We need a folding six-rotor drone for survey and inspection crews who carry heavy cameras, laser scanners and gas sensors. We'd sell it through specialist dealers, about 150 a year. The dealers do the repairs, so a damaged arm, motor or leg has to come off with hand tools. One person must be able to set it up and pack it away without any tools. Packed, with whatever comes off by hand stowed separately, it has to fit a 650 x 650 mm van shelf. Keep 1,400 mm between opposite motors, which is what our pilots are trained on.

It carries 10 kg and should weigh 16.5 kg ready to fly without payload. Dealers already stock the battery: 44.4 V, 27 Ah, 270 A peak, 110 x 300 x 60 mm, 4.3 kg. On that pack I want 14 minutes with full payload and 28 with none. Customers' sensors bolt to four M4 threads on a 100 mm square, need 12 V at up to 5 A plus data, and need 240 mm of free height below the mount. Swapping one should take half a minute. Maps need centimetre satellite positioning, and the pilot must see which way the nose points.

Crews work in rain and dust, so IP54, and in wind up to 15 m/s. It should take a level landing at 1 m/s fully loaded without damage. We'll prove the payload mount with a steady 294 N pull downward, and each arm with 128 N upward at the motor, which covers a hard recovery. How it's made, and by whom, is up to you.

**Design reasoning**

## What the loads come to

The parts add up to an estimated 18.6 kg, not 16.5 kg, so I size for 28.6 kg with payload. Hovering then asks 28.6 x 9.81 / 6 = 47 N of each rotor. The arm proof load gives 128 N x 0.497 m = 64 N m at a fold 497 mm inboard of the rotor.

## Six propellers on a 1,400 mm circle

The side arms stand 53° from their neighbours, so those motors are 2 x 700 x sin 26.5° = 625 mm apart. The arms rise 3°, which tips the propellers inward to 622 mm, so a 596 mm propeller leaves 26 mm between discs. Nose and tail have wider gaps. Even 60° spacing would take a propeller of about 670 mm; that is the first change to make if flight time matters more.

## Which way the arms fold

| Option | At the brief's limits | Result |
|---|---|---|
| Sideways by 90° | Arm end 538 mm from a pin at radius 205: √(205² + 538²) = 576 mm from the centre | Opposite ends 1,150 mm apart; lost |
| Upward | Lift turns the arm the way it folds, so the lock carries all 64 N m | Lost |
| Downward | Lift presses the arm on a fixed stop | Chosen |

Folded, the arms hang plumb and the widest points are the propeller screws, 2 x 298.6 = 597 mm apart. The arms are then longer than the legs, so the aircraft is folded on its back with its legs off.

The stop bears about 33 mm above the fold pin: 64 N m / 0.033 m = 1.9 kN. The 6 mm pin sees 1,900 / (2 x 28 mm²) = 34 MPa in double shear. The 35 x 32 mm carbon tube sees 128 x 417 / 1,268 mm³ = 42 MPa at the mouth of its socket.

## A lock without play

The lock holds only the arm's weight and landing shocks, about 1.27 kg x 9.81 x 0.398 m = 5.0 N m per g. A plain cross pin needs play to go in, and 0.1 mm at 32 mm from the fold becomes 1.6 mm at the rotor.

Instead, a sprung pin rises into an overhung vee and wedges the arm against its stop. Its head tapers 2° a side. Tan 2° is 0.035, well under a greased friction of about 0.1, so load can't push it out. The spring gives 1.56 N/mm x 8 mm = 12 N at rest and 21 N pressed. The closing arm pushes the pin down by itself. A rubber pad brakes the fold.

## Motors and propellers

A reducer would allow smaller motors but adds six gear trains to seal and lubricate. Direct drive needs two bearings a rotor.

| Each rotor | Needed | Available |
|---|---|---|
| Hover, full payload | 1.5 N m at 3,600 rpm | 1.96 N m continuous |
| Full thrust, 86 N | 2.8 N m at 4,900 rpm | 3 N m peak |

The stators are 22 mm long. At 18 mm they would give 1.6 N m, and hover would take 94% of it; torque grows with length, so 22 mm gives 1.6 x 22 / 18 = 1.96 N m.

Full thrust is 86 / 47 = 1.8 times the loaded hover, which is the reserve for wind. Each blade pivots on a 10 mm post and spin throws it straight.

## Frame, legs and payload mount

Two 3 mm plates stand 50 mm apart. Phenolic laminate doesn't conduct under a 50 V board, and the depth between the plates gives the stiffness. Hinge blocks, leg bulkheads and end webs join or close the bay, bedded in sealant. The canopy squeezes a foam gasket by 35%. Being plastic, it lets the satellite receiver see the sky.

Each leg assembly has two struts splayed 23.5° and a skid; the skids stand 570 mm apart. Clamping levers release the struts.

Four payload screws would need a tool. A carrier plate slides into two grooved rails instead, where a sprung plunger catches it and a wing screw takes up the play. At 294 N each side carries 147 N. If the strip at the plate's leading edge, worth about 15 mm of 4 mm plate, takes half of that, it sees 74 N x 32 mm / 40 mm³ = 59 MPa.

## Materials and processes at 150 aircraft a year

| Pieces | Material | Process | What it asks of the shape |
|---|---|---|---|
| Plates, webs, decks, tray floor and sides | Phenolic laminate | Routed | Flat, 3 mm, rounded inner corners |
| Hinge blocks | Aluminium 6061-T6 | Milled | Pockets open to a cutter |
| Arm root sockets, motor bases and bells | Aluminium 7075-T6 | Turned, some also milled | Turned bores on one axis |
| Propeller hubs | Aluminium 7075-T6 | Milled | Posts and seat reached from above |
| Fold pins, lock pins, shafts | Stainless 420 | Cut or turned, hardened, ground | Plain ground seats |
| Motor pods, leg sockets | Aluminium A356 | Investment cast, machined | Stock on the seats |
| Blades (900 of each hand), skid tees | PA6-GF30 | Injection moulded | Cored roots, draft |
| Side panels (300 of each hand) | ASA | Injection moulded | Draft, even walls |
| Nose and tail panels (150 each) | PA12 | Sintered | Too few for a mould |
| Canopy | ASA | Vacuum formed | Every wall leans |
| Rails, leg bulkheads | Aluminium 6063-T6 | Sawn from extrusion | Constant section |
| Arm tubes, struts, skids | Carbon fibre | Bought cut and drilled | Straight tube |

Stators, magnet rings, cased electronics, battery, bearings, bushes, levers and screws are also bought.

## Power through a folding arm

The pack feeds a fused distribution board. Each speed controller is limited to 40 A, so six draw up to 240 A. That is under the pack's 270 A and under the 250 A peak rating of the board's feed terminals, which has to be tested. At 42 A each, the six would draw 252 A, just over that rating, for only 3 N more thrust a rotor. Two supply leads and a signal lead run inside each arm tube. Three loose turns there give the length that the fold draws out, and a gland in the hinge block keeps the pull off the plugs. A separate regulator gives the payload 12 V at 5 A. Green and amber lamps mark the nose.

## Building and repair

1. Fit bulkheads, leg sockets, hinge blocks and webs to the lower plate, then close it with the upper plate.
2. Hang the tray and lower the distribution board through the hatchway.
3. Fit the lower panels. Slide each arm over its leads, pin it, then fit its motor pod.
4. Clamp in the legs. Fit hatch, canopy and propellers, and balance each rotor.
5. Strap in the battery and slide in the carrier.

A dealer changes a motor pod by opening its cover, pulling one plug and undoing three screws.

## Check against the brief

| Target | Verdict |
|---|---|
| 1,400 mm between motors | Met: 2 x (205 + 497 x cos 3° - 31 x sin 3°) = 1,399 mm at the motor seats |
| 650 x 650 mm packed | Met, 597 mm at the widest, with the legs stowed separately; each further millimetre of stator would take 2 of the 53 mm to spare |
| Set up and packed without tools | Tools: met, with buttons, levers and a wing screw. One person: to be tested, since he or she must turn 18.6 - 4.3 = 14.3 kg on its back, battery out |
| Repair with hand tools | Met: arms, motors and legs are pinned, screwed or clamped |
| 16.5 kg | Missed, about 18.6 kg; 2.1 kg must come out, plus whatever the stiffer tubes add, first from the hinge blocks and root sockets; by volume these weigh only about 2.2 kg in all, so the tray and frame must give the rest, and every lightened part needs new stress sums |
| 10 kg payload | To be tested: hover takes 77% of the motors' continuous torque |
| 14 and 28 minutes | To be tested: 27 Ah at an estimated 92 and 47 A, less a tenth, gives 16 and 31, before the stiffer tubes add their mass |
| Stock battery | Met at its stated 300 mm, with 0.5 mm free at each end; a pack over 301 mm won't go in |
| Sensor threads and supply | Threads met; supply to be tested, since 5 A is the full rating of both the 12 V regulator and its socket; data reaches that socket from the flight controller and has to be tried with each sensor |
| 240 mm under the mount | Met, 275 mm; over 250 mm at the lowest fitting with the foam feet flat |
| Half-minute sensor swap | To be tested; each sensor needs its own carrier, so the aircraft comes with one, and another is sold as an accessory for every further sensor |
| Centimetre positioning | To be tested |
| Nose visible | To be tested in daylight |
| IP54, 15 m/s wind | To be tested |
| 1 m/s landing | To be tested; estimate 70 MPa in the leg sockets |
| 294 N and 128 N proofs | To be tested; pin, tube and carrier see 34, 42 and 59 MPa, and the weakest of their three materials, 6061-T6, yields at about 240 MPa; the root socket's hook and the hinge block still have to be worked out |
| 150 a year | Not shown yet: the processes suit the number, but capacity and price need makers' quotes |

Weak spots, all still open:

- **Motor heat.** Hover at full payload leaves 23% of the continuous torque, and the excess mass takes part of the rest. The 1.96 N m is only scaled up from an 18 mm stator, so winding temperatures in a hot-day hover at full payload have to confirm it.
- **Arm vibration.** The arm's first bending mode is estimated at 41 to 57 Hz. Hover is 60 Hz at full payload and 60 x √(18.6 / 28.6) = 48 Hz without, which lies inside that range. Hence paired blades and balanced rotors. The tube must also be stiffened until a tap test, with the lighter root socket fitted, puts this mode clear above 60 Hz, which adds mass. Doubling the wall to 3 mm makes the tube 1.76 times as stiff and raises the mode by √1.76 = 1.33 at best, to about 55 to 75 Hz, right across the loaded hover. So diameter, wall and fibre have to be worked out together. Gusts and climbs take the rotors on to 4,900 rpm, or 82 Hz, so vibration there must still be measured in flight.
- **Lock fit.** A 2° wedge turns small errors into large changes of height, so the stop face is held to ±0.05 mm and the vee to ±0.02 mm. At worst the pin must then rise (0.05 x sin 35° + 0.02) / tan 2° = 1.4 mm, but it has only 1.2 mm. Its neck must be shortened to allow that and wear.
- **Pod clamp.** The cast sleeve is 3 mm thick, so its M4 screws take only 0.5 N m, with threadlocker. A vibration run has to show that they keep their grip; if not, the sleeve must be thicker.

The stiffer tubes, the shorter lock necks and the lighter parts aren't in the model that follows. It can't be released until the arm tubes and lock pins are put right and the motors have passed their hot-day hover and the pod clamps their vibration run. Would you take it above 16.5 kg, or should it also wait for the lighter parts?

design.py (build123d, millimetres) builds the pieces and their assembly, and ends with product, the parts list, where each made piece names the folder of its shop programs. Part 1 of 4:

FILE: design.py
"""Folding heavy-lift hexacopter, 1,400 mm between opposite motors. The nose points to -y."""

import functools
import math

from build123d import *


# ---------------------------------------------------------------- skeleton
ARM_SWEEP = 53  # from a side arm to its neighbours; nose and tail have the wider gaps
ARM_ANGLES = (0, ARM_SWEEP, 180 - ARM_SWEEP, 180, 180 + ARM_SWEEP, 360 - ARM_SWEEP)
SPINS = (-1, 1, -1, 1, -1, 1)  # 1 is anticlockwise from above
FOLD_R, FOLD_Z = 205, 432  # the fold pins
DIHEDRAL = 3
FOLD_ANGLE = 90 + DIHEDRAL  # a folded arm hangs plumb
AXIS_UP = 18  # tube axis above the fold pin
ARM_L = 497  # fold pin to rotor axis

# ---------------------------------------------------------------- threads and standard heads
PITCH = {3: 0.5, 4: 0.7, 5: 0.8, 6: 1, 6.35: 0.7, 8: 1, 20: 1.5}
CLEAR = {3: 3.4, 4: 4.5, 5: 5.5}
KEY = {3: 2.5, 4: 3, 5: 4}
CAP_HEAD = {3: 5.5, 4: 7, 5: 8.5}  # ISO 4762
BUTTON_HEAD = {3: (5.7, 1.65), 4: (7.6, 2.2), 5: (9.5, 2.75), 6: (10.5, 3.3)}  # ISO 7380
PAN_HEAD = {2.2: (4.2, 1.8), 2.9: (5.5, 2.4)}
PILOT = {2.2: 1.7, 2.9: 2.3}

# ---------------------------------------------------------------- centre frame
PLATE = 3
LOWER_Z = 422  # underside of the lower plate
FRAME_H = 50  # between the plates
FLOOR_Z = LOWER_Z + PLATE
UPPER_Z = FLOOR_Z + FRAME_H
SEAM_Z = UPPER_Z + PLATE
LOWER_INSET, LOWER_CHEEK = 10.2, 3.2  # the lower plate's edge inside the dome and the shoulders
HATCH_R, HATCH_PLAY = 80, 0.5  # a hexagon, to its flats; the distribution board passes it
HATCH_WINDOW = (35, -5, 16, 66)  # middle and size of the two ways for leads
STANDOFFS, HATCH_POSTS = ([(sx * x, sy * y) for sx in (1, -1) for sy in (1, -1)] for x, y in ((36, 108), (71, 41)))
END_WEB = (141, 142, (-50, 50))  # distance from the centre, length, tabs
TAB_W, TAB_PLAY, TAB_R = 20, 0.1, 1.5
BULKHEAD_AT, BULKHEAD_T, BULKHEAD_BOSS, BULKHEAD_THREAD = 149.5, 2, 9, 10.5
SEALANT = 0.3  # between a bulkhead and a hinge block
LAMP_NOTCH = (64, 145)  # width, and distance of its floor from the centre
DRIVER_HOLE = 10  # over each screw of the tray's posts, shut by a rubber plug
BROACHING_NUT = (4.2, 5.6, 1.5)  # hole, body and height of an M3 nut that is pressed into laminate

# ---------------------------------------------------------------- skin
WALL = 2
NOSE, CORNER, HIP, WAIST = (53, 185), (76, 171), (140, 108), 166  # a quarter of the plan at the seam
SHOULDER_ROOT, SHOULDER_TIP = (135, 40), (220, 30)  # radius, half width
SHOULDER_H, SHOULDER_RISE, SHOULDER_LEAN = 16, 9, 28
SKIRT_LEAN, FLANK_LEAN = 14, 40
DOME = (420, 25, 69)  # radius, y and height of its crown
SPINE = (560, 55, 89)
FLANK = (440, 35, 66, 83)  # plan radius, y of the widest place, half width at that height
CREASE_R = 4
GASKET_T, GASKET_W = 5, 7
CANOPY_Z = SEAM_Z + 0.65 * GASKET_T  # the rim squeezes the foam by 35%
PILLAR_AT, PILLAR_H = (52, -35), 80
RIM_LUG, RIM_SLOT, RIM_SCREW = (28, 5.5, 19.5), (10, 4), (9.5, 16.4)  # length, half width, height; width, floor; place, height
SEAL_WASHER = (3.2, 7, 0.5)  # nylon, under each canopy screw
BUTTON_SLEEVE, SLEEVE_SQUEEZE = (13, 16), 1  # a rubber well round each lock button, clear of it
CHIN_Z, CHIN_LEAN = 443, 18
BELLY_Z, KEEL_Z = 414, 403
CHEEK_Z = (417, 425)  # lower edge of a shoulder at root and tip
CHEEK_BLEND = WALL / 2  # radius in the corners between a side panel's wall and its cheeks; one wall more behind them
PANEL_LUG, LUG_POCKET = (7, 8), (6.5, 4, 6.5)  # width and height; length, width and depth
END_BOSSES = ((-46, -172), (46, -172))
SIDE_BOSSES = ((146, -55), (137, -84))
ARM_WAY, PIN_ROOM, CHIN_HOLE = 55, 8, 2.6
CHEEK_RIM, CHEEK_RIB = (5, 0.8), (186, 3, 26)  # width and height round an arm's way; radius, width and length beside the nose
GREEN_LENS, GREEN_Z = (32, 27, 10), 458.5  # width, height, corner
AMBER_LENS, AMBER_Z = (40, 13, 6), 421
LENS_RIM = 2.5
GREEN_BEZEL, AMBER_BEZEL, BEZEL_DEEP = (40, 30, 3), (58, 20, 9.5), 0.6
LAMP_BOARD, LAMP_Y, LAMP_Z = (56, 58), -163, 441  # size, front face, middle
LAMP_SCREWS = [(x, z) for x in (-23.5, 23.5) for z in (-7, 23)]
BOARD_T, LAMP_HOLE, LAMP_CORNER = 1.6, 2.7, 2
LAMP_ROOM = ((28.5, 31.5), (28.5, -29.5), (8, -35.3))  # half of the lamp box's inside, about the board
LAMP_DEEP, LID_GASKET, LID_SCREW_X = 11, (2, 1.4, 4), 34  # behind the board; thickness, squeezed thickness and width
LAMP_LEAD, LAMP_DROP = (22, -5.5), (58, -152)  # where the lamp's cable passes the box's side and the upper plate
WIRE_SEAL = (3.2, 8, 5)  # cable, hole and length; the cable's plug passes the hole

# ---------------------------------------------------------------- fold hinge, about its pin
BLOCK_BACK, BLOCK_NOSE, BLOCK_W = -57, 9.5, 54
BLOCK_LOW = FLOOR_Z - FOLD_Z
BLOCK_TOP = BLOCK_LOW + FRAME_H
BLOCK_SCREWS = [(x, y) for x in (-51, -21) for y in (-21, 21)]
WINDOW_X, WINDOWS, WINDOW_R = -35.5, ((33, 33), (18, 49)), 6.5  # a cross between the screws
BLOCK_THREAD, DRAIN, WINDOW_DRAIN = 10.5, (5.5, 1.5), (-45, 0)  # the drains empty the well round the lock's guide, and the window
GLAND, GLAND_GATHER = (20, 8, 25, 6.5, 27), 0.7  # thread, its length, flats, hexagon, height; its insert draws the leads together
STOP_X, ROOF_Z, LEDGE_Z, LIP_Z, FORK_R = -13, 39, 7, -12.5, 3.2
CABLE_WAY, LEAD_IN = 23, 0.8
KNUCKLE_W, KNUCKLE_R, KNUCKLE_TOP, KNUCKLE_EDGE = 36, 7.5, 36, 4
HEEL_FLAT, HEEL_LEAD, THROAT_R, HOOK_Z = 6.5, (2.5, 0.7), 8.5, 31
RAMP_X, RAMP_R, RAMP_SWEEP = -7, 38, 28  # under the beak; it meets the lock's head at 22 degrees
BEAK_W, BEAK_R, BEAK_TIP, BEAK_ROOT = 16, 38.5, 0.8, 3.2
BUSH = (6, 8, 8, 12, 1)  # bore, outside, length, flange, flange thickness
FORK_W = KNUCKLE_W + 2 * BUSH[4] + 0.2
LEDGE_X = -KNUCKLE_R - 0.06
BRAKE, BRAKE_PLAY = (8, 30, 6), 0.3  # a rubber pad; the heel's flat presses it 0.3, and its round 1.3, which brakes with about 4 N m
BRAKE_X = -HEEL_FLAT + 0.3 - BRAKE[2]
PIN_D, PIN_L, PIN_WAIST = 5.96, 63, (5, 5)
GUIDE_D, GUIDE_TOP, STEM_D = 9, 62, 6
LOCK_TRAVEL, LOCK_THREAD, TAKE_UP = 5.5, 7, 1.2  # the lock can rise by TAKE_UP as its seat wears
HEAD_D, HEAD_Z, HEAD_TOP, HEAD_RIM, WEDGE, NECK_D = 13, 30.5, 34, 0.8, 2, 7  # the wedge locks itself, even greased
SEAT_Z, SEAT_FRONT, SEAT_VEE, SEAT_R, NECK_SLOT = 28, 7.6, 35, 5.2, 7.8  # the vee's flanks lie SEAT_VEE to either side of the arm
STOP_SPOT, STOP_BAND, SEAT_BAND = (STOP_X, 14, 32), 0.05, 0.02  # where a shoulder bears; plus or minus on the stop face and the vee's flanks
STEM_TOP = GUIDE_TOP + LOCK_TRAVEL
CAP_D, CAP_Z, CAP_H, CAP_CHAMFER, CAP_SINK = 11.5, 60, 11.5, 0.5, (6.5, 2)
CAP_SKIRT = (GUIDE_D + 0.3, STEM_TOP - CAP_Z)
SPRING_D, SPRING_WIRE, SPRING_COILS, SPRING_FREE = 11.4, 1, 5, 25

# ---------------------------------------------------------------- arm
TUBE_D, TUBE_BORE, TUBE_L, TUBE_X = 35, 32, 428, 24
TUBE_SEAT = TUBE_D + 0.1
SOCKET_BACK, SOCKET_END = -27, 80
FLANGE_X, FLANGE_T, FLANGE_D = 13, 3, 54
BARREL_D, BARREL_END, SPIGOT_D = 46, 66, 42
BARREL_RIB = (14, 20, 5)  # width of the rib along its top, height of the facets beside it, radius of their ends
CABLE_BORE = 25
FLANGE_FLAT = AXIS_UP + BARREL_D / 2 + 0.2  # passes under the upper plate
TUBE_SCREWS, TUBE_SPOT = (34, 56), (10, 1)
ARM_LEADS = ((4, -3, 4.2), (-4, -3, 4.2), (0, 3, 2.6))  # place about the tube's axis, and diameter
LEAD_SEAL, SEAL_SLIT = (2.5, 2), 0.3  # a rubber disc, and its thickness under the tube's end; it is slit to go over the leads

# ---------------------------------------------------------------- motor pod, about the rotor axis
POD_D, POD_WALL, POD_TOP, POD_LOW = 82, 3, 18, -15
DECK_LOW, DECK_TOP, MOTOR_SEAT = 9, 14, 13
SLEEVE_D, SLEEVE_END = 41, -101
POD_SHOULDER = TUBE_X + TUBE_L + LEAD_SEAL[1] - ARM_L
POD_THROAT, THROAT_L, SHAFT_ROOM = 19, 8, 17.5  # the throat passes the leads' plug
CLOCK_X, CLOCK_BOSS = -56, (9, 22)  # a screw whose tip stands in the tube sets the rotor upright
LUGS, LUG_Z, LUG_R, LUG_W, LUG_FOOT, LUG_BLEND = (-92, -66), -26, 5, 16, 8.5, 1  # the pinch screws are set in threadlocker and tightened with 0.5 N m, no more
SLIT, SLIT_END, SAW_D, SAW_IN = 1.5, -57, 40, 1.5  # the saw goes SAW_IN into the bore
COVER_D, COVER_T, SEAL_T, SEAL_GAP = 80, 2, 1, 0.8
COVER_SCREWS = [(x, y) for x in (-18, 18) for y in (-30.5, 30.5)]
POD_BOSS_D, COVER_THREAD = 9, 7
ESC, ESC_TOP, ESC_EAR, ESC_SOCKETS = (44, 34, 11), 5, 3, 8  # it hangs from two pads, which take its heat to the pod
ESC_PAD, ESC_SCREWS, ESC_THREAD = (20, 9), ((0, 25), (0, -25)), 5.8
PHASE_X, PHASE_SLOT, PHASE_LEADS, PHASE_D = 29.5, (10, 23, 3.2), (-6.5, 0, 6.5), 3.2  # the slot passes the motor's plug
BUNG_SQUEEZE = 0.4
POD_DRAINS, POD_DRAIN_W = (142, 218), 4  # let rain off the deck

# ---------------------------------------------------------------- motor, from its seat
BASE_D, BASE_T, BASE_PCD = 46, 6, 35
MOTOR_PILOT = BASE_D + 0.1
STATOR_D, STATOR_BORE, STATOR_Z, STATOR_H, SLOTS = 60, 25, 10, 22, 24
STATOR_STEP, END_TURN = 28, 3.5
BEARING = (10, 19, 5)  # 6800, sealed on both sides
LIP_D, LIP_T = 17, 1
TOWER_H = STATOR_Z + STATOR_H
UPPER_BEARING = TOWER_H - LIP_T - BEARING[2]
AIR_GAP, MAGNET_T, MAGNET_W, POLES = 0.3, 1.2, 5.2, 28
BELL_D, RING_BORE, RING_Z, RING_TOP = 66, 63, 6, 36
BELL_TOP, BELL_WEB, BELL_BOSS = 40, 3, 30
HUB_Z = BELL_TOP + 1
VENTS, VENT_IN, VENT_OUT, SPOKE_W, VENT_R = 6, 17, 28.5, 6, 2.5
SHAFT_COLLAR, SHAFT_LOW, SHAFT_THREAD = 12.5, -3.2, 10.5
SHIM, CLIP_GROOVE = (13, 0.5), (9.6, 1.1)
CLIP_Z = -SHIM[1] - 0.45  # middle of the groove
SPACER = (LIP_D - 0.5, BEARING[1] - 0.06, UPPER_BEARING - BEARING[2])

# ---------------------------------------------------------------- propeller, 23.5 inch, folding
PROP_D = 596
PIVOT_X, POST_D, POST_CHAMFER = 22, 9.96, 0.5
ROOT_D, ROOT_T, WASHER, WAVE_H = 26, 8, (10.4, 20, 0.5), 0.6
ROOT_BUSH = (10, 12)
FLUTE_W, FLUTE_PITCH, FLUTE_ENDS, ROOT_SKIN = 2.2, 4.7, (9.5, 24), 4.2  # they core the root out from below
YOKE_T, YOKE_W, HUB_D = 5, 22, 28
HUB_FLAT = PIVOT_X - ROOT_D / 2 - 0.1
HUB_SCREW_Y = 10.5
POST_TOP = YOKE_T + WASHER[2] + ROOT_T + WAVE_H
HUB_PLATE_W, HUB_PLATE_T = 14.5, 2.5
BLADE_Z = HUB_Z + YOKE_T + WASHER[2] + ROOT_T / 2
# x from the pivot, y of the leading and trailing edges, z of their undersides, thickness at the edges and in all
BLADE_ROWS = (
    (13, ROOT_D / 2, -ROOT_D / 2, -ROOT_T / 2, -ROOT_T / 2, ROOT_T, ROOT_T),
    (27, 21, -14, 3, -3, 2.2, 5.2),
    (58, 20, -35, 8.5, -8, 1.2, 4.5),  # the shoulder is raised to suit a moulded eye
    (PROP_D / 2 - PIVOT_X, 10, -11, -7.8, -11.2, 1, 2),
)

# ---------------------------------------------------------------- legs
LEG_X, LEG_Y, LEG_SPLAY = 110, 80, 23.5
STRUT_D, STRUT_L, SKID_D, SKID_L, LEG_WALL = 18, 415, 20, 440, 1.5
FOOT_D, FOOT_BORE, FOOT_L, FOOT_END = 38, 19.4, 116, 226  # the foam is stretched over the skid
LEG_L = (LOWER_Z - FOOT_D / 2) / math.cos(math.radians(LEG_SPLAY))
STRUT_TOP, STRUT_SEAT = LEG_L - SKID_D / 2 - STRUT_L, STRUT_D + 0.1  # a strut stands on its skid
LEG_FLANGE, LEG_SCREWS = (40, 50, 6), [(x, y) for x in (-13, 13) for y in (-19, 19)]
LEG_SLEEVE_D, LEG_SLEEVE_L, LEG_LUG, LEG_LUG_W, LEG_SLIT_END = 28, 68, (-17.5, -60), 16, -42
LEVER, LEVER_HUB, LEVER_SEAT = (45, 30), (14, 20), (10, 4)  # length and height of a clamping lever, its hub and its seat
LEVER_TURN = 180
TEE_L, TEE_H, TEE_WALL, TEE_SLIT, TEE_PLAY = 50, 44, 3, 2, 0.04
TEE_SCREW, TEE_EAR_D, TEE_EARS = (16.5, 22), 11, 10
TEE_COLLAR, TEE_BOSS, TEE_LEAD = (4, 11), (7.5, 6), 0.8  # wall and height; diameter and height over a tube
TEE_PEGS = ((STRUT_D / 2, TEE_H - TEE_COLLAR[1] / 2), (SKID_D / 2, 0))  # two screws whose tips stand in the tubes and set the tee's place

# ---------------------------------------------------------------- battery tray and payload mount
TRAY_L = 300
POST_X, POST_W, POST_T, POST_LOW = 98, 18, 10, 269
POST_Y = (TRAY_L - POST_T) / 2
HEEL_W, HEEL_Z, POST_THREADS = 8, (276, 297), (12.5, 8)
RAIL_X, RAIL_Z, RAIL_SCREW = (80, 91.5, 101), (272.5, 282, 297), (96, 292)
RAIL_THREAD = 12
GROOVE_X, GROOVE_Z, GROOVE_FLARE = 84.5, (275, 279.5), (8, 2)
TRAY_Z = RAIL_Z[1]
TRAY_SCREWS = [(x, y) for x in (-88, 88) for y in (-105, -12, 12, 105)]
TRAY_SLOT, TRAY_SLOT_PITCH, TRAY_SLOTS = (44, 9), 18, 15
SIDE_Z, SIDE_H, SIDE_SCREW_Z, SIDE_HOLE, SIDE_PITCH = 330, 58, 17, (54, 36), 66
BATTERY, PAD, PAD_X = (110, 300, 60), (20, 280, 3), 40
BATTERY_Z, BATTERY_LID = TRAY_Z + PLATE + PAD[2], 9
STRAP_Y, STRAP_W, STRAP_T = 105, 25, 1.2
CARRIER_L, CARRIER_T, CARRIER_PCD, CARRIER_PLAY = 234, 4, 100, 0.3
CARRIER_RAMP = (0.6, 25)  # land and angle of the edge that lifts the plunger
CARRIER_TAPER, CARRIER_EARS = (6, 20), (176, 9)  # the taper finds the grooves; the ears are too wide for them
STOP_BAR, STOP_SCREW_X = (42, 8, 8), 14
BATTERY_STOP_Y = (BATTERY[1] + STOP_BAR[1]) / 2 + 0.5
CARRIER_STOP_Y = CARRIER_L - TRAY_L / 2 + STOP_BAR[1] / 2  # under the floor, where it also bars the way in from the tail
CLAMP_Y, CLAMP_L, CLAMP_TURN = -50, 20, 360  # a wing screw presses the carrier into the far groove
PLUNGER_AT, PLUNGER_TRAVEL, PLUNGER_THREAD, PLUNGER_HOLE = (72, 0), 4, 15, 5
HOLDER, HOLDER_X = (30, 34, 10), 76.2  # carries the plunger on two of the floor's screws

# ---------------------------------------------------------------- electrics
PDB_D, PDB_T, PDB_LIFT, PDB_HOLE = 136, 2, 15, 3.2
PDB_Z = FLOOR_Z + PDB_LIFT
PDB_SCREWS = [(x, y) for x in (-52, 52) for y in (-26, 26)]
PDB_FEED, FEED_HOLE, TERMINAL = (11, 30), 5.4, (12, 12, 9)  # the two M6 terminals: diameter, height, thread
RING_LUG, LUG_HOLE = (12, 2, 24, 7.5, 11), 6.4  # palm and its thickness, reach, barrel and its length
LUG_WASHER = (6.1, 12, 1.6)  # a conical spring that keeps the lug pressed, tightened with 3.9 N m; drawn as a ring of its fitted height
BRANCH_X, BRANCH_Y, SENSE_Y = 34, 46, -10  # the plugs of the regulators and of the voltage divider
XT60, XT60_R, PLUG_L, MR60_W = (9.5, 15.5, 8.2), 57, 16, 20
XT60_PINS, XT60_HOLE = (XT60_R + 1.85, 3.6), 2.7
INLET_Y, INLET, INLET_SCREW_X, POLE_X = 108, (30, 14), 21, 9
OUTLET_AT = (-62, -72)
DECK, DECK_WAIST, DAMPER, DAMPERS = (76, 146), 46, (12, 15), [(x, y) for x in (-28, 28) for y in (-63, 63)]
DECK_Z = SEAM_Z + DAMPER[1]
PILOT_BOX, PILOT_SCREWS = (44, 95, 18), [(x, y) for x in (-15, 15) for y in (-38, 38)]
GNSS_Y, GNSS_D, GNSS_H, GNSS_EAR, MAST_H = -120, 60, 20, (35, 0), 30  # its compass is at the far end from the battery's leads
RADIO, RADIO_Y, RADIO_EAR = (56, 40, 16), 126, (32, 0)
AERIAL_AT, AERIAL, AERIAL_LEAN, SMA = (45, 158), (10, 24, 84), 45, (6.35, 6.5, 11)  # diameter, knuckle and whip; thread, hole and length
REGULATOR, REGULATOR_SCREW_X, REGULATOR_EAR, EAR = (46, 28, 12), 15, (0, 18), (8, 2)
REGULATORS = ((108, 10, SEAM_Z), (-108, 10, SEAM_Z), (0, -98, FLOOR_Z))

BASE = (Align.CENTER, Align.CENTER, Align.MIN)
HANG = (Align.CENTER, Align.CENTER, Align.MAX)
FLIP = Rot(180, 0, 0)
QUADRANTS = [(sx, sy) for sx in (1, -1) for sy in (-1, 1)]


def tan(degrees):
    return math.tan(math.radians(degrees))


def sec(degrees):
    return 1 / math.cos(math.radians(degrees))


def hinge_frame(k):
    return Rot(0, 0, ARM_ANGLES[k]) * Pos(FOLD_R, 0, FOLD_Z)


def arm_frame(k):
    return hinge_frame(k) * Rot(0, -DIHEDRAL, 0)


def pod_frame(k):
    return arm_frame(k) * Pos(ARM_L, 0, AXIS_UP)


def motor_frame(k):
    return pod_frame(k) * Pos(0, 0, MOTOR_SEAT)


def rotor_frame(k):
    return motor_frame(k) * Rot(0, 0, 90)


def pivot_frame(k, blade):
    return rotor_frame(k) * Rot(0, 0, 180 * blade) * Pos(PIVOT_X, 0, BLADE_Z)


def leg_frame(side, y):
    """On the underside of the lower plate; -z runs down the strut and +x outward."""
    return Pos(side * LEG_X, y, LOWER_Z) * Rot(0, 0, 90 - 90 * side) * Rot(0, -LEG_SPLAY, 0)


def point(frame, x=0, y=0, z=0):
    return [round(v, 3) for v in (frame * Pos(x, y, z)).position]


def way(frame, x, y, z):
    return [round(v, 5) for v in (frame * Pos(x, y, z)).position - frame.position]


def on_blocks(spots):
    return [tuple(point(hinge_frame(k), x, y)[:2]) for k in range(6) for x, y in spots]


END_WEB_PLACES = [Rot(0, 0, a) * Pos(END_WEB[0], 0) for a in (90, 270)]
LEG_HOLES = [(sx * LEG_X + x, sy * LEG_Y + y) for sx, sy in QUADRANTS for x, y in LEG_SCREWS]
POST_HOLES = [(sx * POST_X, sy * POST_Y) for sx, sy in QUADRANTS]
PANEL_HOLES = [(s * x, s * y) for s in (1, -1) for x, y in END_BOSSES] + [(sx * x, -sy * y) for sx, sy in QUADRANTS for x, y in SIDE_BOSSES]
PILLARS = [(s * PILLAR_AT[0], PILLAR_AT[1]) for s in (1, -1)]
AERIAL_HOLES = [(s * AERIAL_AT[0], AERIAL_AT[1]) for s in (1, -1)]
DROP_HOLES = [LAMP_DROP, *AERIAL_HOLES]
HOLDER_SCREWS = [(x, y) for x, y in TRAY_SCREWS if x > 0 and abs(y) < HOLDER[1] / 2]
INLET_HOLES = [(s * INLET_SCREW_X, INLET_Y) for s in (1, -1)]
REGULATOR_HOLES = [(REGULATORS[2][0] + s * REGULATOR_SCREW_X, REGULATORS[2][1]) for s in (1, -1)]
MODULE_HOLES = [(x + s * u, y + s * v) for (x, y, *_), (u, v) in (*[(at, REGULATOR_EAR) for at in REGULATORS[:2]], ((0, RADIO_Y), RADIO_EAR)) for s in (1, -1)]
MASTS = [(s * GNSS_EAR[0], GNSS_Y) for s in (1, -1)]
BASE_SCREWS = [(sx * BASE_PCD / math.sqrt(8), sy * BASE_PCD / math.sqrt(8)) for sx, sy in QUADRANTS]


# ================================================================ features that many pieces share
def half_section(points):
    """Half of a turned section, from (radius, z) corners."""
    with BuildSketch(Plane.XZ) as section:
        Polygon(*points, align=None)
    return section.sketch


def drill(d, depth):
    """A hole down from each current location."""
    Cylinder(d / 2, depth, align=HANG, mode=Mode.SUBTRACT)


def tap(d, depth):
    """A blind thread down from each current location, drilled three pitches deeper."""
    drill(d, depth)
    drill(d - PITCH[d], depth + 3 * PITCH[d])


def facing(at, direction):
    return Location(Plane(at, z_dir=direction))


def ring(bore, outside, height):
    with BuildPart() as part:
        Cylinder(outside / 2, height, align=BASE)
        Hole(bore / 2)
    return part.part


# ================================================================ skin
def dome_plan(inset=0):
    quarter = (HIP, CORNER, NOSE)
    with BuildSketch() as plan:
        with BuildLine():
            for s in (1, -1):
                Polyline(*[(x, s * y) for x, y in quarter], *[(-x, s * y) for x, y in quarter[::-1]])
                ThreePointArc((s * HIP[0], -HIP[1]), (s * WAIST, 0), (s * HIP[0], HIP[1]))
        make_face()
        if inset:
            offset(amount=-inset, kind=Kind.INTERSECTION)
    return plan.sketch


def shoulder_plan(side=0, end=0, corner=0):
    (root, wide), (tip, narrow) = SHOULDER_ROOT, SHOULDER_TIP
    narrow += (wide - narrow) * end / (tip - root)
    with BuildSketch() as plan:
        Polygon((root, side - wide), (tip - end, side - narrow), (tip - end, narrow - side), (root, wide - side), align=None)
        if corner:
            fillet(plan.vertices().group_by(Axis.X)[-1], corner)
    return plan.sketch


def body_plan(inset=0, end=None):
    """The dome with its six shoulders, at the seam."""
    with BuildSketch() as plan:
        add(dome_plan(inset))
        for angle in ARM_ANGLES:
            add(shoulder_plan(inset, inset if end is None else end), rotation=angle)
    return plan.sketch


def crown(size, wall):
    radius, y, height = size
    return Pos(0, y, height - radius) * Rot(90, 0, 0) * Rot(0, 0, -90) * Solid.make_sphere(radius - wall)


@functools.cache
def canopy_body(wall, below=10):
    """The canopy as a solid, wall inside its skin, carried on below its rim."""
    high = 110
    with BuildPart() as skirt:
        extrude(Pos(0, 0, -below) * dome_plan(wall * sec(SKIRT_LEAN) - below * tan(SKIRT_LEAN)), high + below, taper=SKIRT_LEAN)
    with BuildPart() as spine:
        add(skirt.part)
        add(crown(SPINE, wall), mode=Mode.INTERSECT)
        radius, y, half, level = FLANK
        foot = radius - wall * sec(FLANK_LEAN) + (level + 2 * below) * tan(FLANK_LEAN)
        for s in (1, -1):
            with Locations(Pos(s * (half - radius), y, -2 * below) * Rot(0, 0, 90 + 90 * s)):
                Cone(foot, foot - (high + below) * tan(FLANK_LEAN), high + below, align=BASE, mode=Mode.INTERSECT)
    with BuildPart() as shoulder:
        loft([Pos(0, 0, z) * shoulder_plan(z * tan(SHOULDER_LEAN) + wall * sec(SHOULDER_LEAN), z * tan(SKIRT_LEAN) + wall * sec(SKIRT_LEAN), CREASE_R + 1 - wall) for z in (-below, 36)], ruled=True)
        split(bisect_by=Plane((SHOULDER_TIP[0], 0, SHOULDER_H - wall), z_dir=(tan(SHOULDER_RISE), 0, 1)), keep=Keep.BOTTOM)
        fillet([e for e in shoulder.edges() if e.bounding_box().min.Z > 0 and e.bounding_box().max.X > FOLD_R], CREASE_R - 1 - wall)
    with BuildPart() as body:
        add(skirt.part)
        add(crown(DOME, wall), mode=Mode.INTERSECT)
        add(spine.part)
        fillet([e for e in body.edges() if e.bounding_box().max.Z > 0], CREASE_R - wall)
        for angle in ARM_ANGLES:
            add(shoulder.part, rotation=(0, 0, angle))
        with Locations(*[(x, y, SEAM_Z + PILLAR_H + WALL - CANOPY_Z - wall) for x, y in PILLARS]):
            Cone(4.5, 16.5, 5, align=BASE, mode=Mode.SUBTRACT)  # flat seats for the two screws
    return body.part


SHOULDER_TAPER = math.degrees(math.atan2(SHOULDER_ROOT[1] - SHOULDER_TIP[1], SHOULDER_TIP[0] - SHOULDER_ROOT[0]))
REAR_SIDES = [1 if math.cos(math.radians(angle)) > 0 else -1 for angle in ARM_ANGLES]
LUG_SCREWS = [(BLOCK_SCREWS[-1][0], s * BLOCK_SCREWS[-1][1]) for s in REAR_SIDES]
LUG_PLACES = [hinge_frame(k) * Pos(*LUG_SCREWS[k], SEAM_Z - FOLD_Z) * Rot(0, 0, 90 - s * (90 + SHOULDER_TAPER)) for k, s in enumerate(REAR_SIDES)]


def shoulder_inside(z):
    """How far a shoulder's wall lies from a rim lug's screw, z above the upper plate."""
    x, y = BLOCK_SCREWS[-1]
    rim = SHOULDER_TIP[1] + (SHOULDER_TIP[0] - FOLD_R - x) * tan(SHOULDER_TAPER) - y
    return (rim - WALL * sec(SHOULDER_LEAN) - (SEAM_Z + z - CANOPY_Z) * tan(SHOULDER_LEAN)) / sec(SHOULDER_TAPER)


def rim_screw(s):
    """On the slanted face of a rim lug, looking out."""
    x, z = RIM_SCREW
    return facing((s * x, shoulder_inside(z), z), (0, 1, shoulder_inside(0) - shoulder_inside(1)))


RIM_SCREWS = [place * rim_screw(s) * Pos(0, 0, WALL) for place, s in zip(LUG_PLACES, REAR_SIDES)]
LUG_KNEE = (shoulder_inside(0) - RIM_LUG[1]) / (shoulder_inside(0) - shoulder_inside(1))
LUG_SECTION = [(-RIM_LUG[1], 0), (RIM_LUG[1], 0), (RIM_LUG[1], LUG_KNEE), (shoulder_inside(RIM_LUG[2]), RIM_LUG[2]), (-RIM_LUG[1], RIM_LUG[2])]


def make_rim_lug():
    """Takes a screw through the rear side of a shoulder, which holds the rim down on its gasket. It fits either hand."""
    with BuildPart() as lug:
        with BuildSketch(Plane.YZ):
            Polygon(*LUG_SECTION, align=None)
        extrude(amount=RIM_LUG[0] / 2, both=True)
        with Locations((0, 0, RIM_SLOT[1])):
            Box(RIM_SLOT[0], *RIM_LUG[::2], align=BASE, mode=Mode.SUBTRACT)
        Hole(CLEAR[4] / 2)
        with Locations(rim_screw(1), rim_screw(-1)):
            drill(3, 13)
    return lug.part


def make_canopy():
    with BuildPart() as canopy:
        add(canopy_body(0))
        add(canopy_body(WALL, 12), mode=Mode.SUBTRACT)
        split(bisect_by=Plane.XY)
        with Locations(*[(x, y, 100) for x, y in PILLARS]):
            drill(CLEAR[3], 100)
        with Locations(*[(x, y, 40) for x, y in on_blocks([(0, 0)])]):
            drill(CAP_D + 1, 35)
        with Locations(*[Pos(0, 0, -CANOPY_Z) * place * Pos(0, 0, 1) for place in RIM_SCREWS]):
            drill(CLEAR[3], WALL + 2)
    return canopy.part


SLEEVE_H = CANOPY_Z + SHOULDER_H - WALL + (SHOULDER_TIP[0] - FOLD_R) * tan(SHOULDER_RISE) + SLEEVE_SQUEEZE - UPPER_Z


def make_button_sleeve():
    """Stands on the hinge block and seals under the canopy, so that rain at a button runs to the block's drain."""
    with BuildPart() as sleeve:
        add(ring(*BUTTON_SLEEVE, 2 * SLEEVE_H))
        split(bisect_by=Plane((0, 0, SLEEVE_H), z_dir=(tan(SHOULDER_RISE), 0, 1)), keep=Keep.BOTTOM)
    return sleeve.part


def make_canopy_gasket():  # soft closed-cell foam with a self-adhesive back
    with BuildPart() as gasket:
        extrude(body_plan(), GASKET_T)
        extrude(body_plan(GASKET_W), GASKET_T, mode=Mode.SUBTRACT)
    return gasket.part


CHEEK_EDGE = Plane((SHOULDER_TIP[0], 0, CHEEK_Z[1]), z_dir=((CHEEK_Z[0] - CHEEK_Z[1]) / (SHOULDER_TIP[0] - SHOULDER_ROOT[0]), 0, 1))


@functools.cache
def hull_body(wall, above=0):
    """The lower shell as a solid, wall inside its skin, at its height in the aircraft. The shoulders are open below."""
    top, low = UPPER_Z + above, KEEL_Z - 20
    with BuildPart() as hull:
        extrude(Pos(0, 0, CHIN_Z) * dome_plan(wall), top - CHIN_Z)
        extrude(Pos(0, 0, CHIN_Z) * dome_plan(wall), CHIN_Z - low, dir=(0, 0, -1), taper=CHIN_LEAN)
        with BuildPart(mode=Mode.PRIVATE) as shoulder:
            extrude(Pos(0, 0, low) * shoulder_plan(wall), top - low)
            if wall <= WALL / 2:
                split(bisect_by=CHEEK_EDGE)
        with Locations(*[Rot(0, 0, angle) for angle in ARM_ANGLES]):
            add(shoulder.part)
        roots = [e for e in hull.edges(Select.NEW) if e.bounding_box().size.Z > e.length / 2]
        fillet([e for e in roots if abs(e.center().X) > (CORNER[0] + HIP[0]) / 2], CHEEK_BLEND + wall)
    return hull.part


def cheek_rim():
    """The raised edge round the way of an arm; it runs out inward at a slope that leaves the mould."""
    (width, height), (tip, narrow) = CHEEK_RIM, SHOULDER_TIP
    half = [(tip - back, narrow + back * tan(SHOULDER_TAPER) + up) for back, up in ((width + 3 * height, -0.1), (width, height), (0, height))]
    with BuildPart() as rim:
        with BuildSketch(Plane.XY.offset(UPPER_Z)):
            Polygon(*[(x, -y) for x, y in half], *half[::-1], align=None)
        extrude(amount=KEEL_Z - UPPER_Z)
        split(bisect_by=CHEEK_EDGE)
    return rim.part


@functools.cache
def lower_shell():
    """Six panels in one, each from the cheek of one shoulder to the cheek of the next."""
    with BuildPart() as shell:
        add(hull_body(0))
        with Locations(*[Rot(0, 0, angle) for angle in ARM_ANGLES]):
            add(cheek_rim())
        add(hull_body(WALL), mode=Mode.SUBTRACT)
        with Locations(*[hinge_frame(k) for k in range(6)]):
            Box(200, ARM_WAY, 200, mode=Mode.SUBTRACT)
        with BuildSketch(Plane.XZ):  # the lower edge dips to a keel at nose and tail
            with BuildLine():
                ThreePointArc((-CORNER[0], BELLY_Z), (0, KEEL_Z), (CORNER[0], BELLY_Z))
                Polyline((CORNER[0], BELLY_Z), (300, BELLY_Z), (300, 0), (-300, 0), (-300, BELLY_Z), (-CORNER[0], BELLY_Z))
            make_face()
        extrude(amount=300, both=True, mode=Mode.SUBTRACT)
    return shell.part


def lug_places(angle, bosses):
    return [Pos(x, y, UPPER_Z) * Rot(0, 0, angle) for x, y in bosses]


def lug_core():
    """A lug's screw hole, and the pocket that keeps its walls even."""
    with BuildPart() as core:
        with BuildSketch():
            with Locations((3.2, 0)):
                RectangleRounded(*LUG_POCKET[:2], 0.8, align=(Align.MIN, Align.CENTER))
        extrude(amount=-LUG_POCKET[2], taper=1.5)
        Cylinder(PILOT[2.9] / 2, PANEL_LUG[1] + 0.2, align=HANG)
    return core.part


def panel(angle, bosses):
    """The panel that faces angle. It hangs under the upper plate by two lugs."""
    toward, (width, height) = Vector(1, 0, 0).rotate(Axis.Z, angle), PANEL_LUG
    with BuildPart() as part:
        with BuildSketch(*[Plane(place * Pos(-width / 2, 0) * Plane.YZ.location) for place in lug_places(angle, bosses)]):
            Rectangle(width, 2 * height)
        extrude(amount=25, taper=-1)
        split(bisect_by=Plane.XY.offset(UPPER_Z), keep=Keep.BOTTOM)
        add(hull_body(WALL / 2), mode=Mode.INTERSECT)
        add(max(lower_shell().solids(), key=lambda s: s.center().dot(toward)))
        with Locations(*lug_places(angle, bosses)):
            add(lug_core(), mode=Mode.SUBTRACT)
    return part.part


def pin_rooms():
    """The ends of the hinge pins stand in holes in the cheeks."""
    with BuildPart() as rooms:
        with Locations(*[hinge_frame(k) for k in range(6)]):
            Cylinder(PIN_ROOM / 2, 80, rotation=(90, 0, 0))
    return rooms.part


def make_side_panel(mirrored=False):
    with BuildPart() as part:
        add(panel(-ARM_SWEEP / 2, SIDE_BOSSES))
        add(pin_rooms(), mode=Mode.SUBTRACT)
        if mirrored:
            mirror(about=Plane.YZ, mode=Mode.REPLACE)
    return part.part


def make_tail_panel():
    with BuildPart() as part:
        add(panel(270, END_BOSSES))
        add(pin_rooms(), mode=Mode.SUBTRACT)
    return part.part


GREEN_PLACE = Location(Plane((0, -NOSE[1], GREEN_Z), x_dir=(1, 0, 0), z_dir=(0, -1, 0)))
AMBER_PLACE = Location(Plane((0, (CHIN_Z - AMBER_Z) * tan(CHIN_LEAN) - NOSE[1], AMBER_Z), x_dir=(1, 0, 0), z_dir=(0, -1, -tan(CHIN_LEAN))))
LAMP_PLACE = Location(Plane((0, LAMP_Y + BOARD_T, LAMP_Z), x_dir=(1, 0, 0), z_dir=(0, -1, 0)))
CHIN_WALL = WALL / sec(CHIN_LEAN)
CHIN_SCREW = -13  # below the middle of the amber lens


LID_PLACE = LAMP_PLACE * Pos(0, 0, -LAMP_DEEP - LID_GASKET[1]) * Rot(0, 180, 0)
LID_SCREWS = [(s * LID_SCREW_X, 0) for s in (1, -1)]
LAMP_SEAL = LAMP_PLACE * facing((LAMP_ROOM[0][0] + WALL, *LAMP_LEAD), (1, 0, 0))


def lamp_box(wall, ears=False):
    with BuildSketch() as outline:
        Polygon(*LAMP_ROOM[::-1], *[(-x, y) for x, y in LAMP_ROOM], align=None)
        if wall:
            offset(amount=wall, kind=Kind.INTERSECTION)
        if ears:
            SlotCenterToCenter(2 * LID_SCREW_X, 6)
            fillet([v for v in outline.vertices() if abs(v.X) < LID_SCREW_X - 1], 1.5)
    return outline.sketch


def make_lamp_lid():
    with BuildPart() as lid:
        extrude(lamp_box(WALL, True), PLATE)
        with Locations(*LID_SCREWS):
            Hole(CHIN_HOLE / 2)
    return lid.part


def make_lamp_gasket():
    with BuildPart() as gasket:
        extrude(lamp_box(WALL), LID_GASKET[0])
        extrude(lamp_box(WALL - LID_GASKET[2]), LID_GASKET[0], mode=Mode.SUBTRACT)
    return gasket.part


def make_nose_panel():
    with BuildPart() as nose:
        with BuildSketch(Plane(LAMP_PLACE).offset(-LAMP_DEEP)):  # the lamp box
            add(lamp_box(WALL, True))
            add(lamp_box(0), mode=Mode.SUBTRACT)
        extrude(amount=40)
        with BuildSketch(Plane(LAMP_PLACE).offset(BOARD_T)):  # posts for the lamp board
            with Locations(*LAMP_SCREWS):
                Circle(3)
        extrude(amount=30)
        add(hull_body(WALL / 2), mode=Mode.INTERSECT)
        add(panel(270, END_BOSSES))
        radius, width, length = CHEEK_RIB
        cheek = SHOULDER_TIP[1] + (SHOULDER_TIP[0] - radius) * tan(SHOULDER_TAPER)
        with Locations(*[Rot(0, 0, angle) * Pos(radius, s * cheek, UPPER_Z) for angle, s in ((ARM_ANGLES[4], 1), (ARM_ANGLES[5], -1))]):
            Cylinder(width / 2, length, align=HANG)
        with Locations(*[LID_PLACE * Pos(x, y) for x, y in LID_SCREWS]):
            Cylinder(2.8, LID_GASKET[1], align=HANG)  # the lid stops on these
            drill(PILOT[2.2], 8)
        with Locations(LAMP_SEAL):
            drill(WIRE_SEAL[1], WALL)
        with Locations(*[LAMP_PLACE * Pos(x, y, BOARD_T) * FLIP for x, y in LAMP_SCREWS]):
            drill(PILOT[2.2], 7)
        for place, (w, h, r), bezel in ((GREEN_PLACE, GREEN_LENS, GREEN_BEZEL), (AMBER_PLACE, AMBER_LENS, AMBER_BEZEL)):
            with BuildSketch(Plane(place)):
                RectangleRounded(*bezel)
            extrude(amount=BEZEL_DEEP, both=True, mode=Mode.SUBTRACT)
            with BuildSketch(Plane(place)):
                RectangleRounded(w + 0.4, h + 0.4, r + 0.2)
            extrude(amount=WALL + 1, both=True, mode=Mode.SUBTRACT)
        add(pin_rooms(), mode=Mode.SUBTRACT)
        with Locations(AMBER_PLACE * Pos(0, CHIN_SCREW)):
            drill(CHIN_HOLE, WALL + 1)
    return nose.part


def lens(size, wall, rim_high):
    """A lens that stands through a wall, with a rim behind it; z = 0 is the skin."""
    w, h, r = size
    with BuildPart() as part:
        with BuildSketch(Plane.XY.offset(-wall)):
            RectangleRounded(w, h, r)
        extrude(amount=wall + 2)
        fillet(part.edges().group_by(Axis.Z)[-1], 1.8)
        with BuildSketch(Plane.XY.offset(-wall)):
            RectangleRounded(w + 2 * LENS_RIM, h + 2 * rim_high, r + rim_high)
        extrude(amount=-1.5)
        with BuildSketch():
            RectangleRounded(w - 4, h - 4, r - 2)
        extrude(amount=-wall - 1.5, mode=Mode.SUBTRACT)
    return part.part


def make_green_lens():
    return lens(GREEN_LENS, WALL, 0.2)


def make_amber_lens():
    with BuildPart() as part:
        add(lens(AMBER_LENS, CHIN_WALL, LENS_RIM))
        with Locations((0, CHIN_SCREW + 1, -CHIN_WALL)):
            Box(7, 9, 6.5, align=HANG)  # its hole is blind, to keep the lamp box tight
            with Locations((0, -1)):
                drill(PILOT[2.2], 5.5)
    return part.part


# ================================================================ centre frame
def centre_plate(plan):
    with BuildPart() as plate:
        with BuildSketch() as outline:
            add(plan)
            fillet(outline.vertices(), 3.5)
            with Locations(*[place * Pos(0, y) for place in END_WEB_PLACES for y in END_WEB[2]]):
                SlotCenterToCenter(TAB_W + 2 * TAB_R, PLATE + 2 * TAB_PLAY, rotation=90, mode=Mode.SUBTRACT)
        extrude(amount=PLATE)
        with Locations(*on_blocks(BLOCK_SCREWS), *LEG_HOLES):
            Hole(CLEAR[4] / 2)
        with Locations(*STANDOFFS):
            Hole(CLEAR[3] / 2)
    return plate.part


def make_lower_plate():
    with BuildSketch() as plan:
        add(dome_plan(LOWER_INSET))
        for angle in ARM_ANGLES:
            add(shoulder_plan(LOWER_CHEEK, SHOULDER_TIP[0] - FOLD_R - STOP_X), rotation=angle)
    with BuildPart() as plate:
        add(centre_plate(plan.sketch))
        with BuildSketch():
            with Locations((0, -LAMP_NOTCH[1] - 25)):
                RectangleRounded(LAMP_NOTCH[0], 50, 3.2)
            with Locations((0, INLET_Y)):
                RectangleRounded(INLET[0] + 0.6, INLET[1] + 0.6, 3.3)
        extrude(amount=PLATE, mode=Mode.SUBTRACT)
        for d, spots in ((CLEAR[3], HATCH_POSTS + PDB_SCREWS + INLET_HOLES + REGULATOR_HOLES), (CLEAR[4], on_blocks([WINDOW_DRAIN])), (CLEAR[5], POST_HOLES),
                         (SMA[1], AERIAL_HOLES), (16.2, [OUTLET_AT])):
            with Locations(*spots):
                Hole(d / 2)
    return plate.part


def hatch_outline(play=0):
    with BuildSketch() as outline:
        RegularPolygon(HATCH_R - play, 6, major_radius=False, rotation=30)
        fillet(outline.vertices(), 8)
    return outline.sketch


def make_upper_plate():
    with BuildPart() as plate:
        add(centre_plate(body_plan()))
        extrude(hatch_outline(), PLATE, mode=Mode.SUBTRACT)
        for d, spots in ((CLEAR[3], PANEL_HOLES), (BROACHING_NUT[0], MODULE_HOLES + MASTS), (WIRE_SEAL[1], DROP_HOLES), (DRIVER_HOLE, POST_HOLES),
                         (BUTTON_SLEEVE[1] + 0.1, on_blocks([(0, 0)]))):
            with Locations(*spots):
                Hole(d / 2)
    return plate.part


def make_hatch():
    """Carries the flight controller and the canopy's pillars, and lifts off the distribution board."""
    x, y, width, length = HATCH_WINDOW
    with BuildPart() as hatch:
        with BuildSketch():
            add(hatch_outline(HATCH_PLAY))
            with Locations((x, y), (-x, y)):
                SlotOverall(length, width, rotation=90, mode=Mode.SUBTRACT)
        extrude(amount=PLATE)
        with Locations(*HATCH_POSTS, *DAMPERS, *PILLARS):
            Hole(CLEAR[3] / 2)
    return hatch.part


def make_end_web():
    _, length, tabs = END_WEB
    with BuildPart() as web:
        with BuildSketch() as outline:
            Rectangle(length, FRAME_H)
            with Locations(*[(x, 0) for x in tabs]):
                Rectangle(TAB_W, FRAME_H + 2 * PLATE - 0.4)
            fillet([v for v in outline.vertices() if abs(v.X) < length / 2 - 1 and abs(v.Y) < FRAME_H / 2 + 1], TAB_R)
        extrude(amount=PLATE)
    return web.part


def bulkhead_section():
    """About a leg socket: a wall from one hinge block to the next, and a rib through each pair of the socket's screws."""
    half, (x, y) = ARM_SWEEP / 2, LEG_SCREWS[-1]
    ends = [(u, u * tan(half) - (BLOCK_W / 2 + SEALANT) * sec(half)) for u in (BULKHEAD_AT - BULKHEAD_T / 2, BULKHEAD_AT + BULKHEAD_T / 2)]
    to_wall = BULKHEAD_AT * sec(half) - (LEG_Y - y) * tan(half) - LEG_X
    with BuildSketch() as section:
        with Locations(Pos(-LEG_X, -LEG_Y) * Rot(0, 0, half)):
            Polygon(*ends[::-1], *[(u, -v) for u, v in ends], align=None)
        for row, reach in ((y, x), (-y, to_wall)):
            with Locations((-x, row)):
                Rectangle(x + reach, BULKHEAD_T, align=(Align.MIN, Align.CENTER))
        with Locations(*LEG_SCREWS):
            Circle(BULKHEAD_BOSS / 2)
        offset(amount=1)
        offset(amount=-1)
        with Locations(*LEG_SCREWS):
            Circle((4 - PITCH[4]) / 2, mode=Mode.SUBTRACT)
    return section.sketch


def make_leg_bulkhead():
    """Shares a leg's bending between both plates. Turned over, it fits the neighbouring corner."""
    with BuildPart() as bulkhead:
        extrude(bulkhead_section(), FRAME_H / 2, both=True)
        with Locations(*[end * Pos(x, y * s, FRAME_H / 2) for x, y in LEG_SCREWS for end, s in ((Location(), 1), (FLIP, -1))]):
            drill(4, BULKHEAD_THREAD)
    return bulkhead.part


def make_pilot_deck():
    with BuildPart() as deck:
        with BuildSketch() as outline:
            Rectangle(DECK_WAIST, DECK[1])
            with Locations((0, DAMPERS[0][1]), (0, DAMPERS[1][1])):
                Rectangle(DECK[0], DECK[1] - 2 * DAMPERS[1][1])
            fillet(outline.vertices(), 6)
        extrude(amount=PLATE)
        with Locations(*DAMPERS, *PILOT_SCREWS):
            Hole(CLEAR[3] / 2)
    return deck.part


# ================================================================ fold hinge
def fork_section(low, width=FORK_W):
    """The fork seen from the arm, from its roof down to low."""
    with BuildSketch(Plane.YZ) as section:
        with Locations((0, ROOF_Z)):
            RectangleRounded(width, ROOF_Z - low, FORK_R, align=(Align.CENTER, Align.MAX))
    return section.sketch


def block_plan():
    with BuildSketch(Plane.XY.offset(BLOCK_LOW)) as plan:
        with Locations(((BLOCK_BACK + BLOCK_NOSE) / 2, 0)):
            RectangleRounded(BLOCK_NOSE - BLOCK_BACK, BLOCK_W, 2)
    return plan.sketch


def block_window():
    with BuildSketch(Plane.XY.offset(BLOCK_LOW)) as window:
        with Locations((WINDOW_X, 0)):
            for length, width in WINDOWS:
                RectangleRounded(length, width, WINDOW_R)
    return window.sketch

def block_lip():
    """Hangs over the tip of the lower plate, which sets the block's place, and lengthens the folded arm's stop."""
    with BuildSketch(Plane.XY.offset(LIP_Z)) as lip:
        with Locations((STOP_X, 0)):
            Rectangle(LEDGE_X - STOP_X, BLOCK_W, align=(Align.MIN, Align.CENTER))
    return lip.sketch


BRAKE_PLACE = Plane.YZ.offset(BRAKE_X).location


def brake_outline(play=0):
    with BuildSketch() as outline:
        RectangleRounded(BRAKE[1] + 2 * play, BRAKE[0] + 2 * play, FORK_R - BRAKE_PLAY + play)
    return outline.sketch


def make_hinge_block():
    with BuildPart() as block:
        extrude(block_plan(), FRAME_H)
        extrude(block_lip(), BLOCK_LOW - LIP_Z)
        with Locations((0, 0, BLOCK_TOP)):
            Cylinder(GUIDE_D / 2, GUIDE_TOP - BLOCK_TOP, align=BASE)
        extrude(block_window(), FRAME_H, mode=Mode.SUBTRACT)
        Cylinder(BUSH[1] / 2, BLOCK_W, rotation=(90, 0, 0), mode=Mode.SUBTRACT)
        extrude(Pos(LEDGE_X, 0) * fork_section(LIP_Z - 5), 30, dir=(1, 0, 0), mode=Mode.SUBTRACT)  # its floor stops the folded arm
        extrude(Pos(STOP_X, 0) * fork_section(LEDGE_Z), 30, dir=(1, 0, 0), mode=Mode.SUBTRACT)  # its floor takes the lift
        extrude(Pos(WINDOW_X, 0) * fork_section(LEDGE_Z, CABLE_WAY), 30, dir=(1, 0, 0), mode=Mode.SUBTRACT)
        extrude(BRAKE_PLACE * brake_outline(BRAKE_PLAY), BRAKE[2], dir=(1, 0, 0), mode=Mode.SUBTRACT)
        extrude(Pos(BLOCK_NOSE - LEAD_IN, 0) * fork_section(LIP_Z - 5), 1, taper=-45, mode=Mode.SUBTRACT)
        with Locations(facing((BLOCK_BACK, 0, AXIS_UP), (-1, 0, 0))):
            drill(*GLAND[:2])
        with Locations((DRAIN[0], 0, BLOCK_TOP)):
            drill(DRAIN[1], BLOCK_TOP - ROOF_Z)
        with Locations((0, 0, GUIDE_TOP)):
            drill(STEM_D, GUIDE_TOP - ROOF_Z)
        with Locations(*[place for x, y in BLOCK_SCREWS for place in (Pos(x, y, BLOCK_TOP), Pos(x, y, BLOCK_LOW) * FLIP)]):
            tap(4, BLOCK_THREAD)
    return block.part


def make_brake_pad():  # 80 Shore A; it lets an arm down gently and keeps it folded
    with BuildPart() as pad:
        extrude(brake_outline(), BRAKE[2])
    return pad.part


def knuckle_side():
    """A heel round the pin, and a hook whose beak presses the lock down as the arm swings home."""
    heel = math.sqrt(KNUCKLE_R ** 2 - HEEL_FLAT ** 2)
    throat, foot = Vector(HOOK_Z - heel - HEEL_FLAT, HOOK_Z), Vector(RAMP_X, HOOK_Z)
    tip = foot + Vector(0, RAMP_R).rotate(Axis.Z, RAMP_SWEEP) - Vector(0, RAMP_R)
    back = tip.normalized() * BEAK_R
    with BuildSketch(Plane.XZ) as side:
        with BuildLine():
            Polyline((0, BEAK_R), (TUBE_X, BEAK_R), (TUBE_X, -KNUCKLE_R), (0, -KNUCKLE_R))
            RadiusArc((0, -KNUCKLE_R), (-HEEL_FLAT, -heel), KNUCKLE_R)
            Polyline((-HEEL_FLAT, -heel), (-HEEL_FLAT, heel), throat, foot)
            RadiusArc(foot, tip, -RAMP_R)
            Line(tip, back)
            RadiusArc(back, (0, BEAK_R), BEAK_R)
        make_face()
        for corner, radius in ((throat, THROAT_R), (tip, BEAK_TIP), (back, BEAK_TIP)):
            fillet(side.vertices().sort_by_distance(corner)[0], radius)
    return side.sketch


def knuckle_end():
    with BuildSketch(Plane.YZ.offset(FLANGE_X)) as end:
        with Locations((0, (KNUCKLE_TOP - KNUCKLE_R) / 2)):
            Rectangle(KNUCKLE_W, KNUCKLE_TOP + KNUCKLE_R)
        fillet(end.vertices().group_by(Axis.Y)[-1], KNUCKLE_EDGE)
    return end.sketch


PLUMB = Rot(0, DIHEDRAL, 0)  # the block's axes, seen from the open arm


def head_radius(z):
    return HEAD_D / 2 - (z - HEAD_Z) * tan(WEDGE)


def lock_seat(z=SEAT_Z):
    """An overhung vee. The lock's head rises into it and wedges the hook against the block's stop face."""
    narrowing = (z - SEAT_Z) * tan(WEDGE)
    apex, front = -head_radius(z) / math.sin(math.radians(SEAT_VEE)), SEAT_FRONT - narrowing
    with BuildSketch(Plane.XY.offset(z)) as seat:
        Polygon((apex, 0), *[(front, s * (front - apex) * tan(SEAT_VEE)) for s in (-1, 1)], align=None)
        fillet(seat.vertices(), SEAT_R - narrowing)
    return PLUMB * seat.sketch


def hook_plan():
    """What stays of the hook, from above: two shoulders that take the lift, and the beak between them."""
    with BuildSketch(Plane.XY.offset(ROOF_Z)) as plan:
        with Locations((STOP_X, 0)):
            Rectangle(TUBE_X - STOP_X, FORK_W + 2, align=(Align.MIN, Align.CENTER))
            Rectangle(2 * (STOP_X - SOCKET_BACK + 2), BEAK_W)
        fillet([v for v in plan.vertices() if abs(v.X - STOP_X) < 0.1 and abs(v.Y) < BEAK_W], BEAK_ROOT)
    return PLUMB * plan.sketch


def heel_lead(s):
    """The slant that leads a cheek of the heel between the bushes."""
    long, deep = HEEL_LEAD
    return [(-HEEL_FLAT + k * long, s * (KNUCKLE_W / 2 - (1 - k) * deep)) for k in (-1, 2)]


SOCKET_OUTSIDE = [(SPIGOT_D / 2 - 1, SOCKET_END), (SPIGOT_D / 2, SOCKET_END - 1), (SPIGOT_D / 2, BARREL_END), (BARREL_D / 2 - 1, BARREL_END), (BARREL_D / 2, BARREL_END - 1),
                  (BARREL_D / 2, FLANGE_X + FLANGE_T), (FLANGE_D / 2 - 1, FLANGE_X + FLANGE_T), (FLANGE_D / 2, FLANGE_X + FLANGE_T - 1), (FLANGE_D / 2, FLANGE_X)]
SOCKET_SEAT = [(TUBE_SEAT / 2 + 0.5, SOCKET_END), (TUBE_SEAT / 2, SOCKET_END - 0.5), (TUBE_SEAT / 2, TUBE_X), (CABLE_BORE / 2, TUBE_X)]
ALONG_TUBE = Pos(0, 0, AXIS_UP) * Rot(0, 90, 0)


def make_root_socket():
    tube_axis, (rib, facet, end) = Axis((0, 0, AXIS_UP), (1, 0, 0)), BARREL_RIB
    with BuildPart() as socket:
        extrude(knuckle_end(), FLANGE_X - SOCKET_BACK, dir=(-1, 0, 0))
        extrude(knuckle_side(), KNUCKLE_W, both=True, mode=Mode.INTERSECT)
        extrude(hook_plan(), -2 * ROOF_Z, mode=Mode.INTERSECT)
        with BuildSketch(Plane.XY.offset(LEDGE_Z)):
            for s in (1, -1):
                (x0, y0), (x1, y1) = heel_lead(s)
                Polygon(*[(x0, y0), (x1, y1), (x0, y1)][::s], align=None)
        extrude(amount=-LEDGE_Z - KNUCKLE_R, mode=Mode.SUBTRACT)
        revolve(ALONG_TUBE * half_section([(0, SOCKET_END), *SOCKET_OUTSIDE, (0, FLANGE_X)]), tube_axis)
        revolve(ALONG_TUBE * half_section([(0, SOCKET_END), *SOCKET_SEAT, (CABLE_BORE / 2, RAMP_X), (0, RAMP_X)]), tube_axis, mode=Mode.SUBTRACT)
        split(bisect_by=Plane.XY.offset(FLANGE_FLAT), keep=Keep.BOTTOM)
        with BuildSketch(Plane.XY.offset(AXIS_UP + facet)):
            with Locations(*[(FLANGE_X + FLANGE_T + 0.5 + SOCKET_END / 2, s * (rib / 2 + end)) for s in (1, -1)]):
                SlotOverall(SOCKET_END, 2 * end)
        extrude(amount=BARREL_D, mode=Mode.SUBTRACT)
        extrude(lock_seat(), ROOF_Z - SEAT_Z, taper=WEDGE, mode=Mode.SUBTRACT)
        with Locations(PLUMB * Pos(0, 0, ROOF_Z)):  # the lock's neck passes this slot
            Box(-2 * SOCKET_BACK, NECK_SLOT, ROOF_Z - AXIS_UP, align=(Align.MAX, Align.CENTER, Align.MAX), mode=Mode.SUBTRACT)
        with Locations(facing((0, KNUCKLE_W / 2, 0), (0, 1, 0))):
            CounterSinkHole(BUSH[0] / 2, BUSH[0] / 2 + 0.5, KNUCKLE_W, 90)
        with Locations(Pos(0, 0, -KNUCKLE_R) * FLIP):
            drill(4, KNUCKLE_R)
        with Locations(*[Pos(x, 0, AXIS_UP - BARREL_D / 2) * FLIP for x in TUBE_SCREWS]):
            drill(4, 8)
            drill(*TUBE_SPOT)
    return socket.part


def make_hinge_pin():
    r, end, (waist, long) = PIN_D / 2, PIN_L / 2, PIN_WAIST
    half = [(waist / 2, long / 2), (r, long / 2), (r, end - 0.5), (r - 0.5, end), (0, end)]
    with BuildPart() as pin:
        revolve(half_section(half + [(x, -z) for x, z in half[::-1]]), Axis.Z)
    return pin.part


LOCK_PROFILE = [(STEM_D / 2 - 0.33, STEM_TOP), (STEM_D / 2 - 0.03, STEM_TOP - 0.3), (STEM_D / 2 - 0.03, ROOF_Z - TAKE_UP), (NECK_D / 2, ROOF_Z - TAKE_UP),
                (NECK_D / 2, HEAD_TOP), (head_radius(HEAD_TOP), HEAD_TOP), (HEAD_D / 2, HEAD_Z)]
LOCK_ROUNDS = {4: 0.5, 5: HEAD_RIM}  # corners of the profile, and their radii


def make_lock_pin():  # greased in its guide and on its head
    with BuildPart() as pin:
        with BuildSketch(Plane.XZ) as section:
            Polygon((0, STEM_TOP), *LOCK_PROFILE, (0, HEAD_Z), align=None)
            for corner, radius in LOCK_ROUNDS.items():
                fillet(section.vertices().sort_by_distance(LOCK_PROFILE[corner])[0], radius)
        revolve(axis=Axis.Z)
        with Locations((0, 0, STEM_TOP)):
            tap(3, LOCK_THREAD)
    return pin.part


def make_lock_button():
    with BuildPart() as button:
        Cylinder(CAP_D / 2, CAP_H, align=BASE)
        chamfer(button.edges().group_by(Axis.Z)[-1], CAP_CHAMFER)
        with Locations((0, 0, CAP_H)):
            CounterBoreHole(CLEAR[3] / 2, CAP_SINK[0] / 2, CAP_SINK[1])
        with Locations(FLIP):
            drill(*CAP_SKIRT)  # goes over the guide
    return button.part


def make_lock_spring():
    return ring(SPRING_D - 2 * SPRING_WIRE, SPRING_D, CAP_Z - BLOCK_TOP)


def lead_holes(gather=1):
    """The ways for an arm's leads; x is across the arm and y up."""
    # pierced undersize, and drawn as the leads stretch them
    for y, z, d in ARM_LEADS:
        with Locations((y * gather, z * gather)):
            Hole(d / 2)
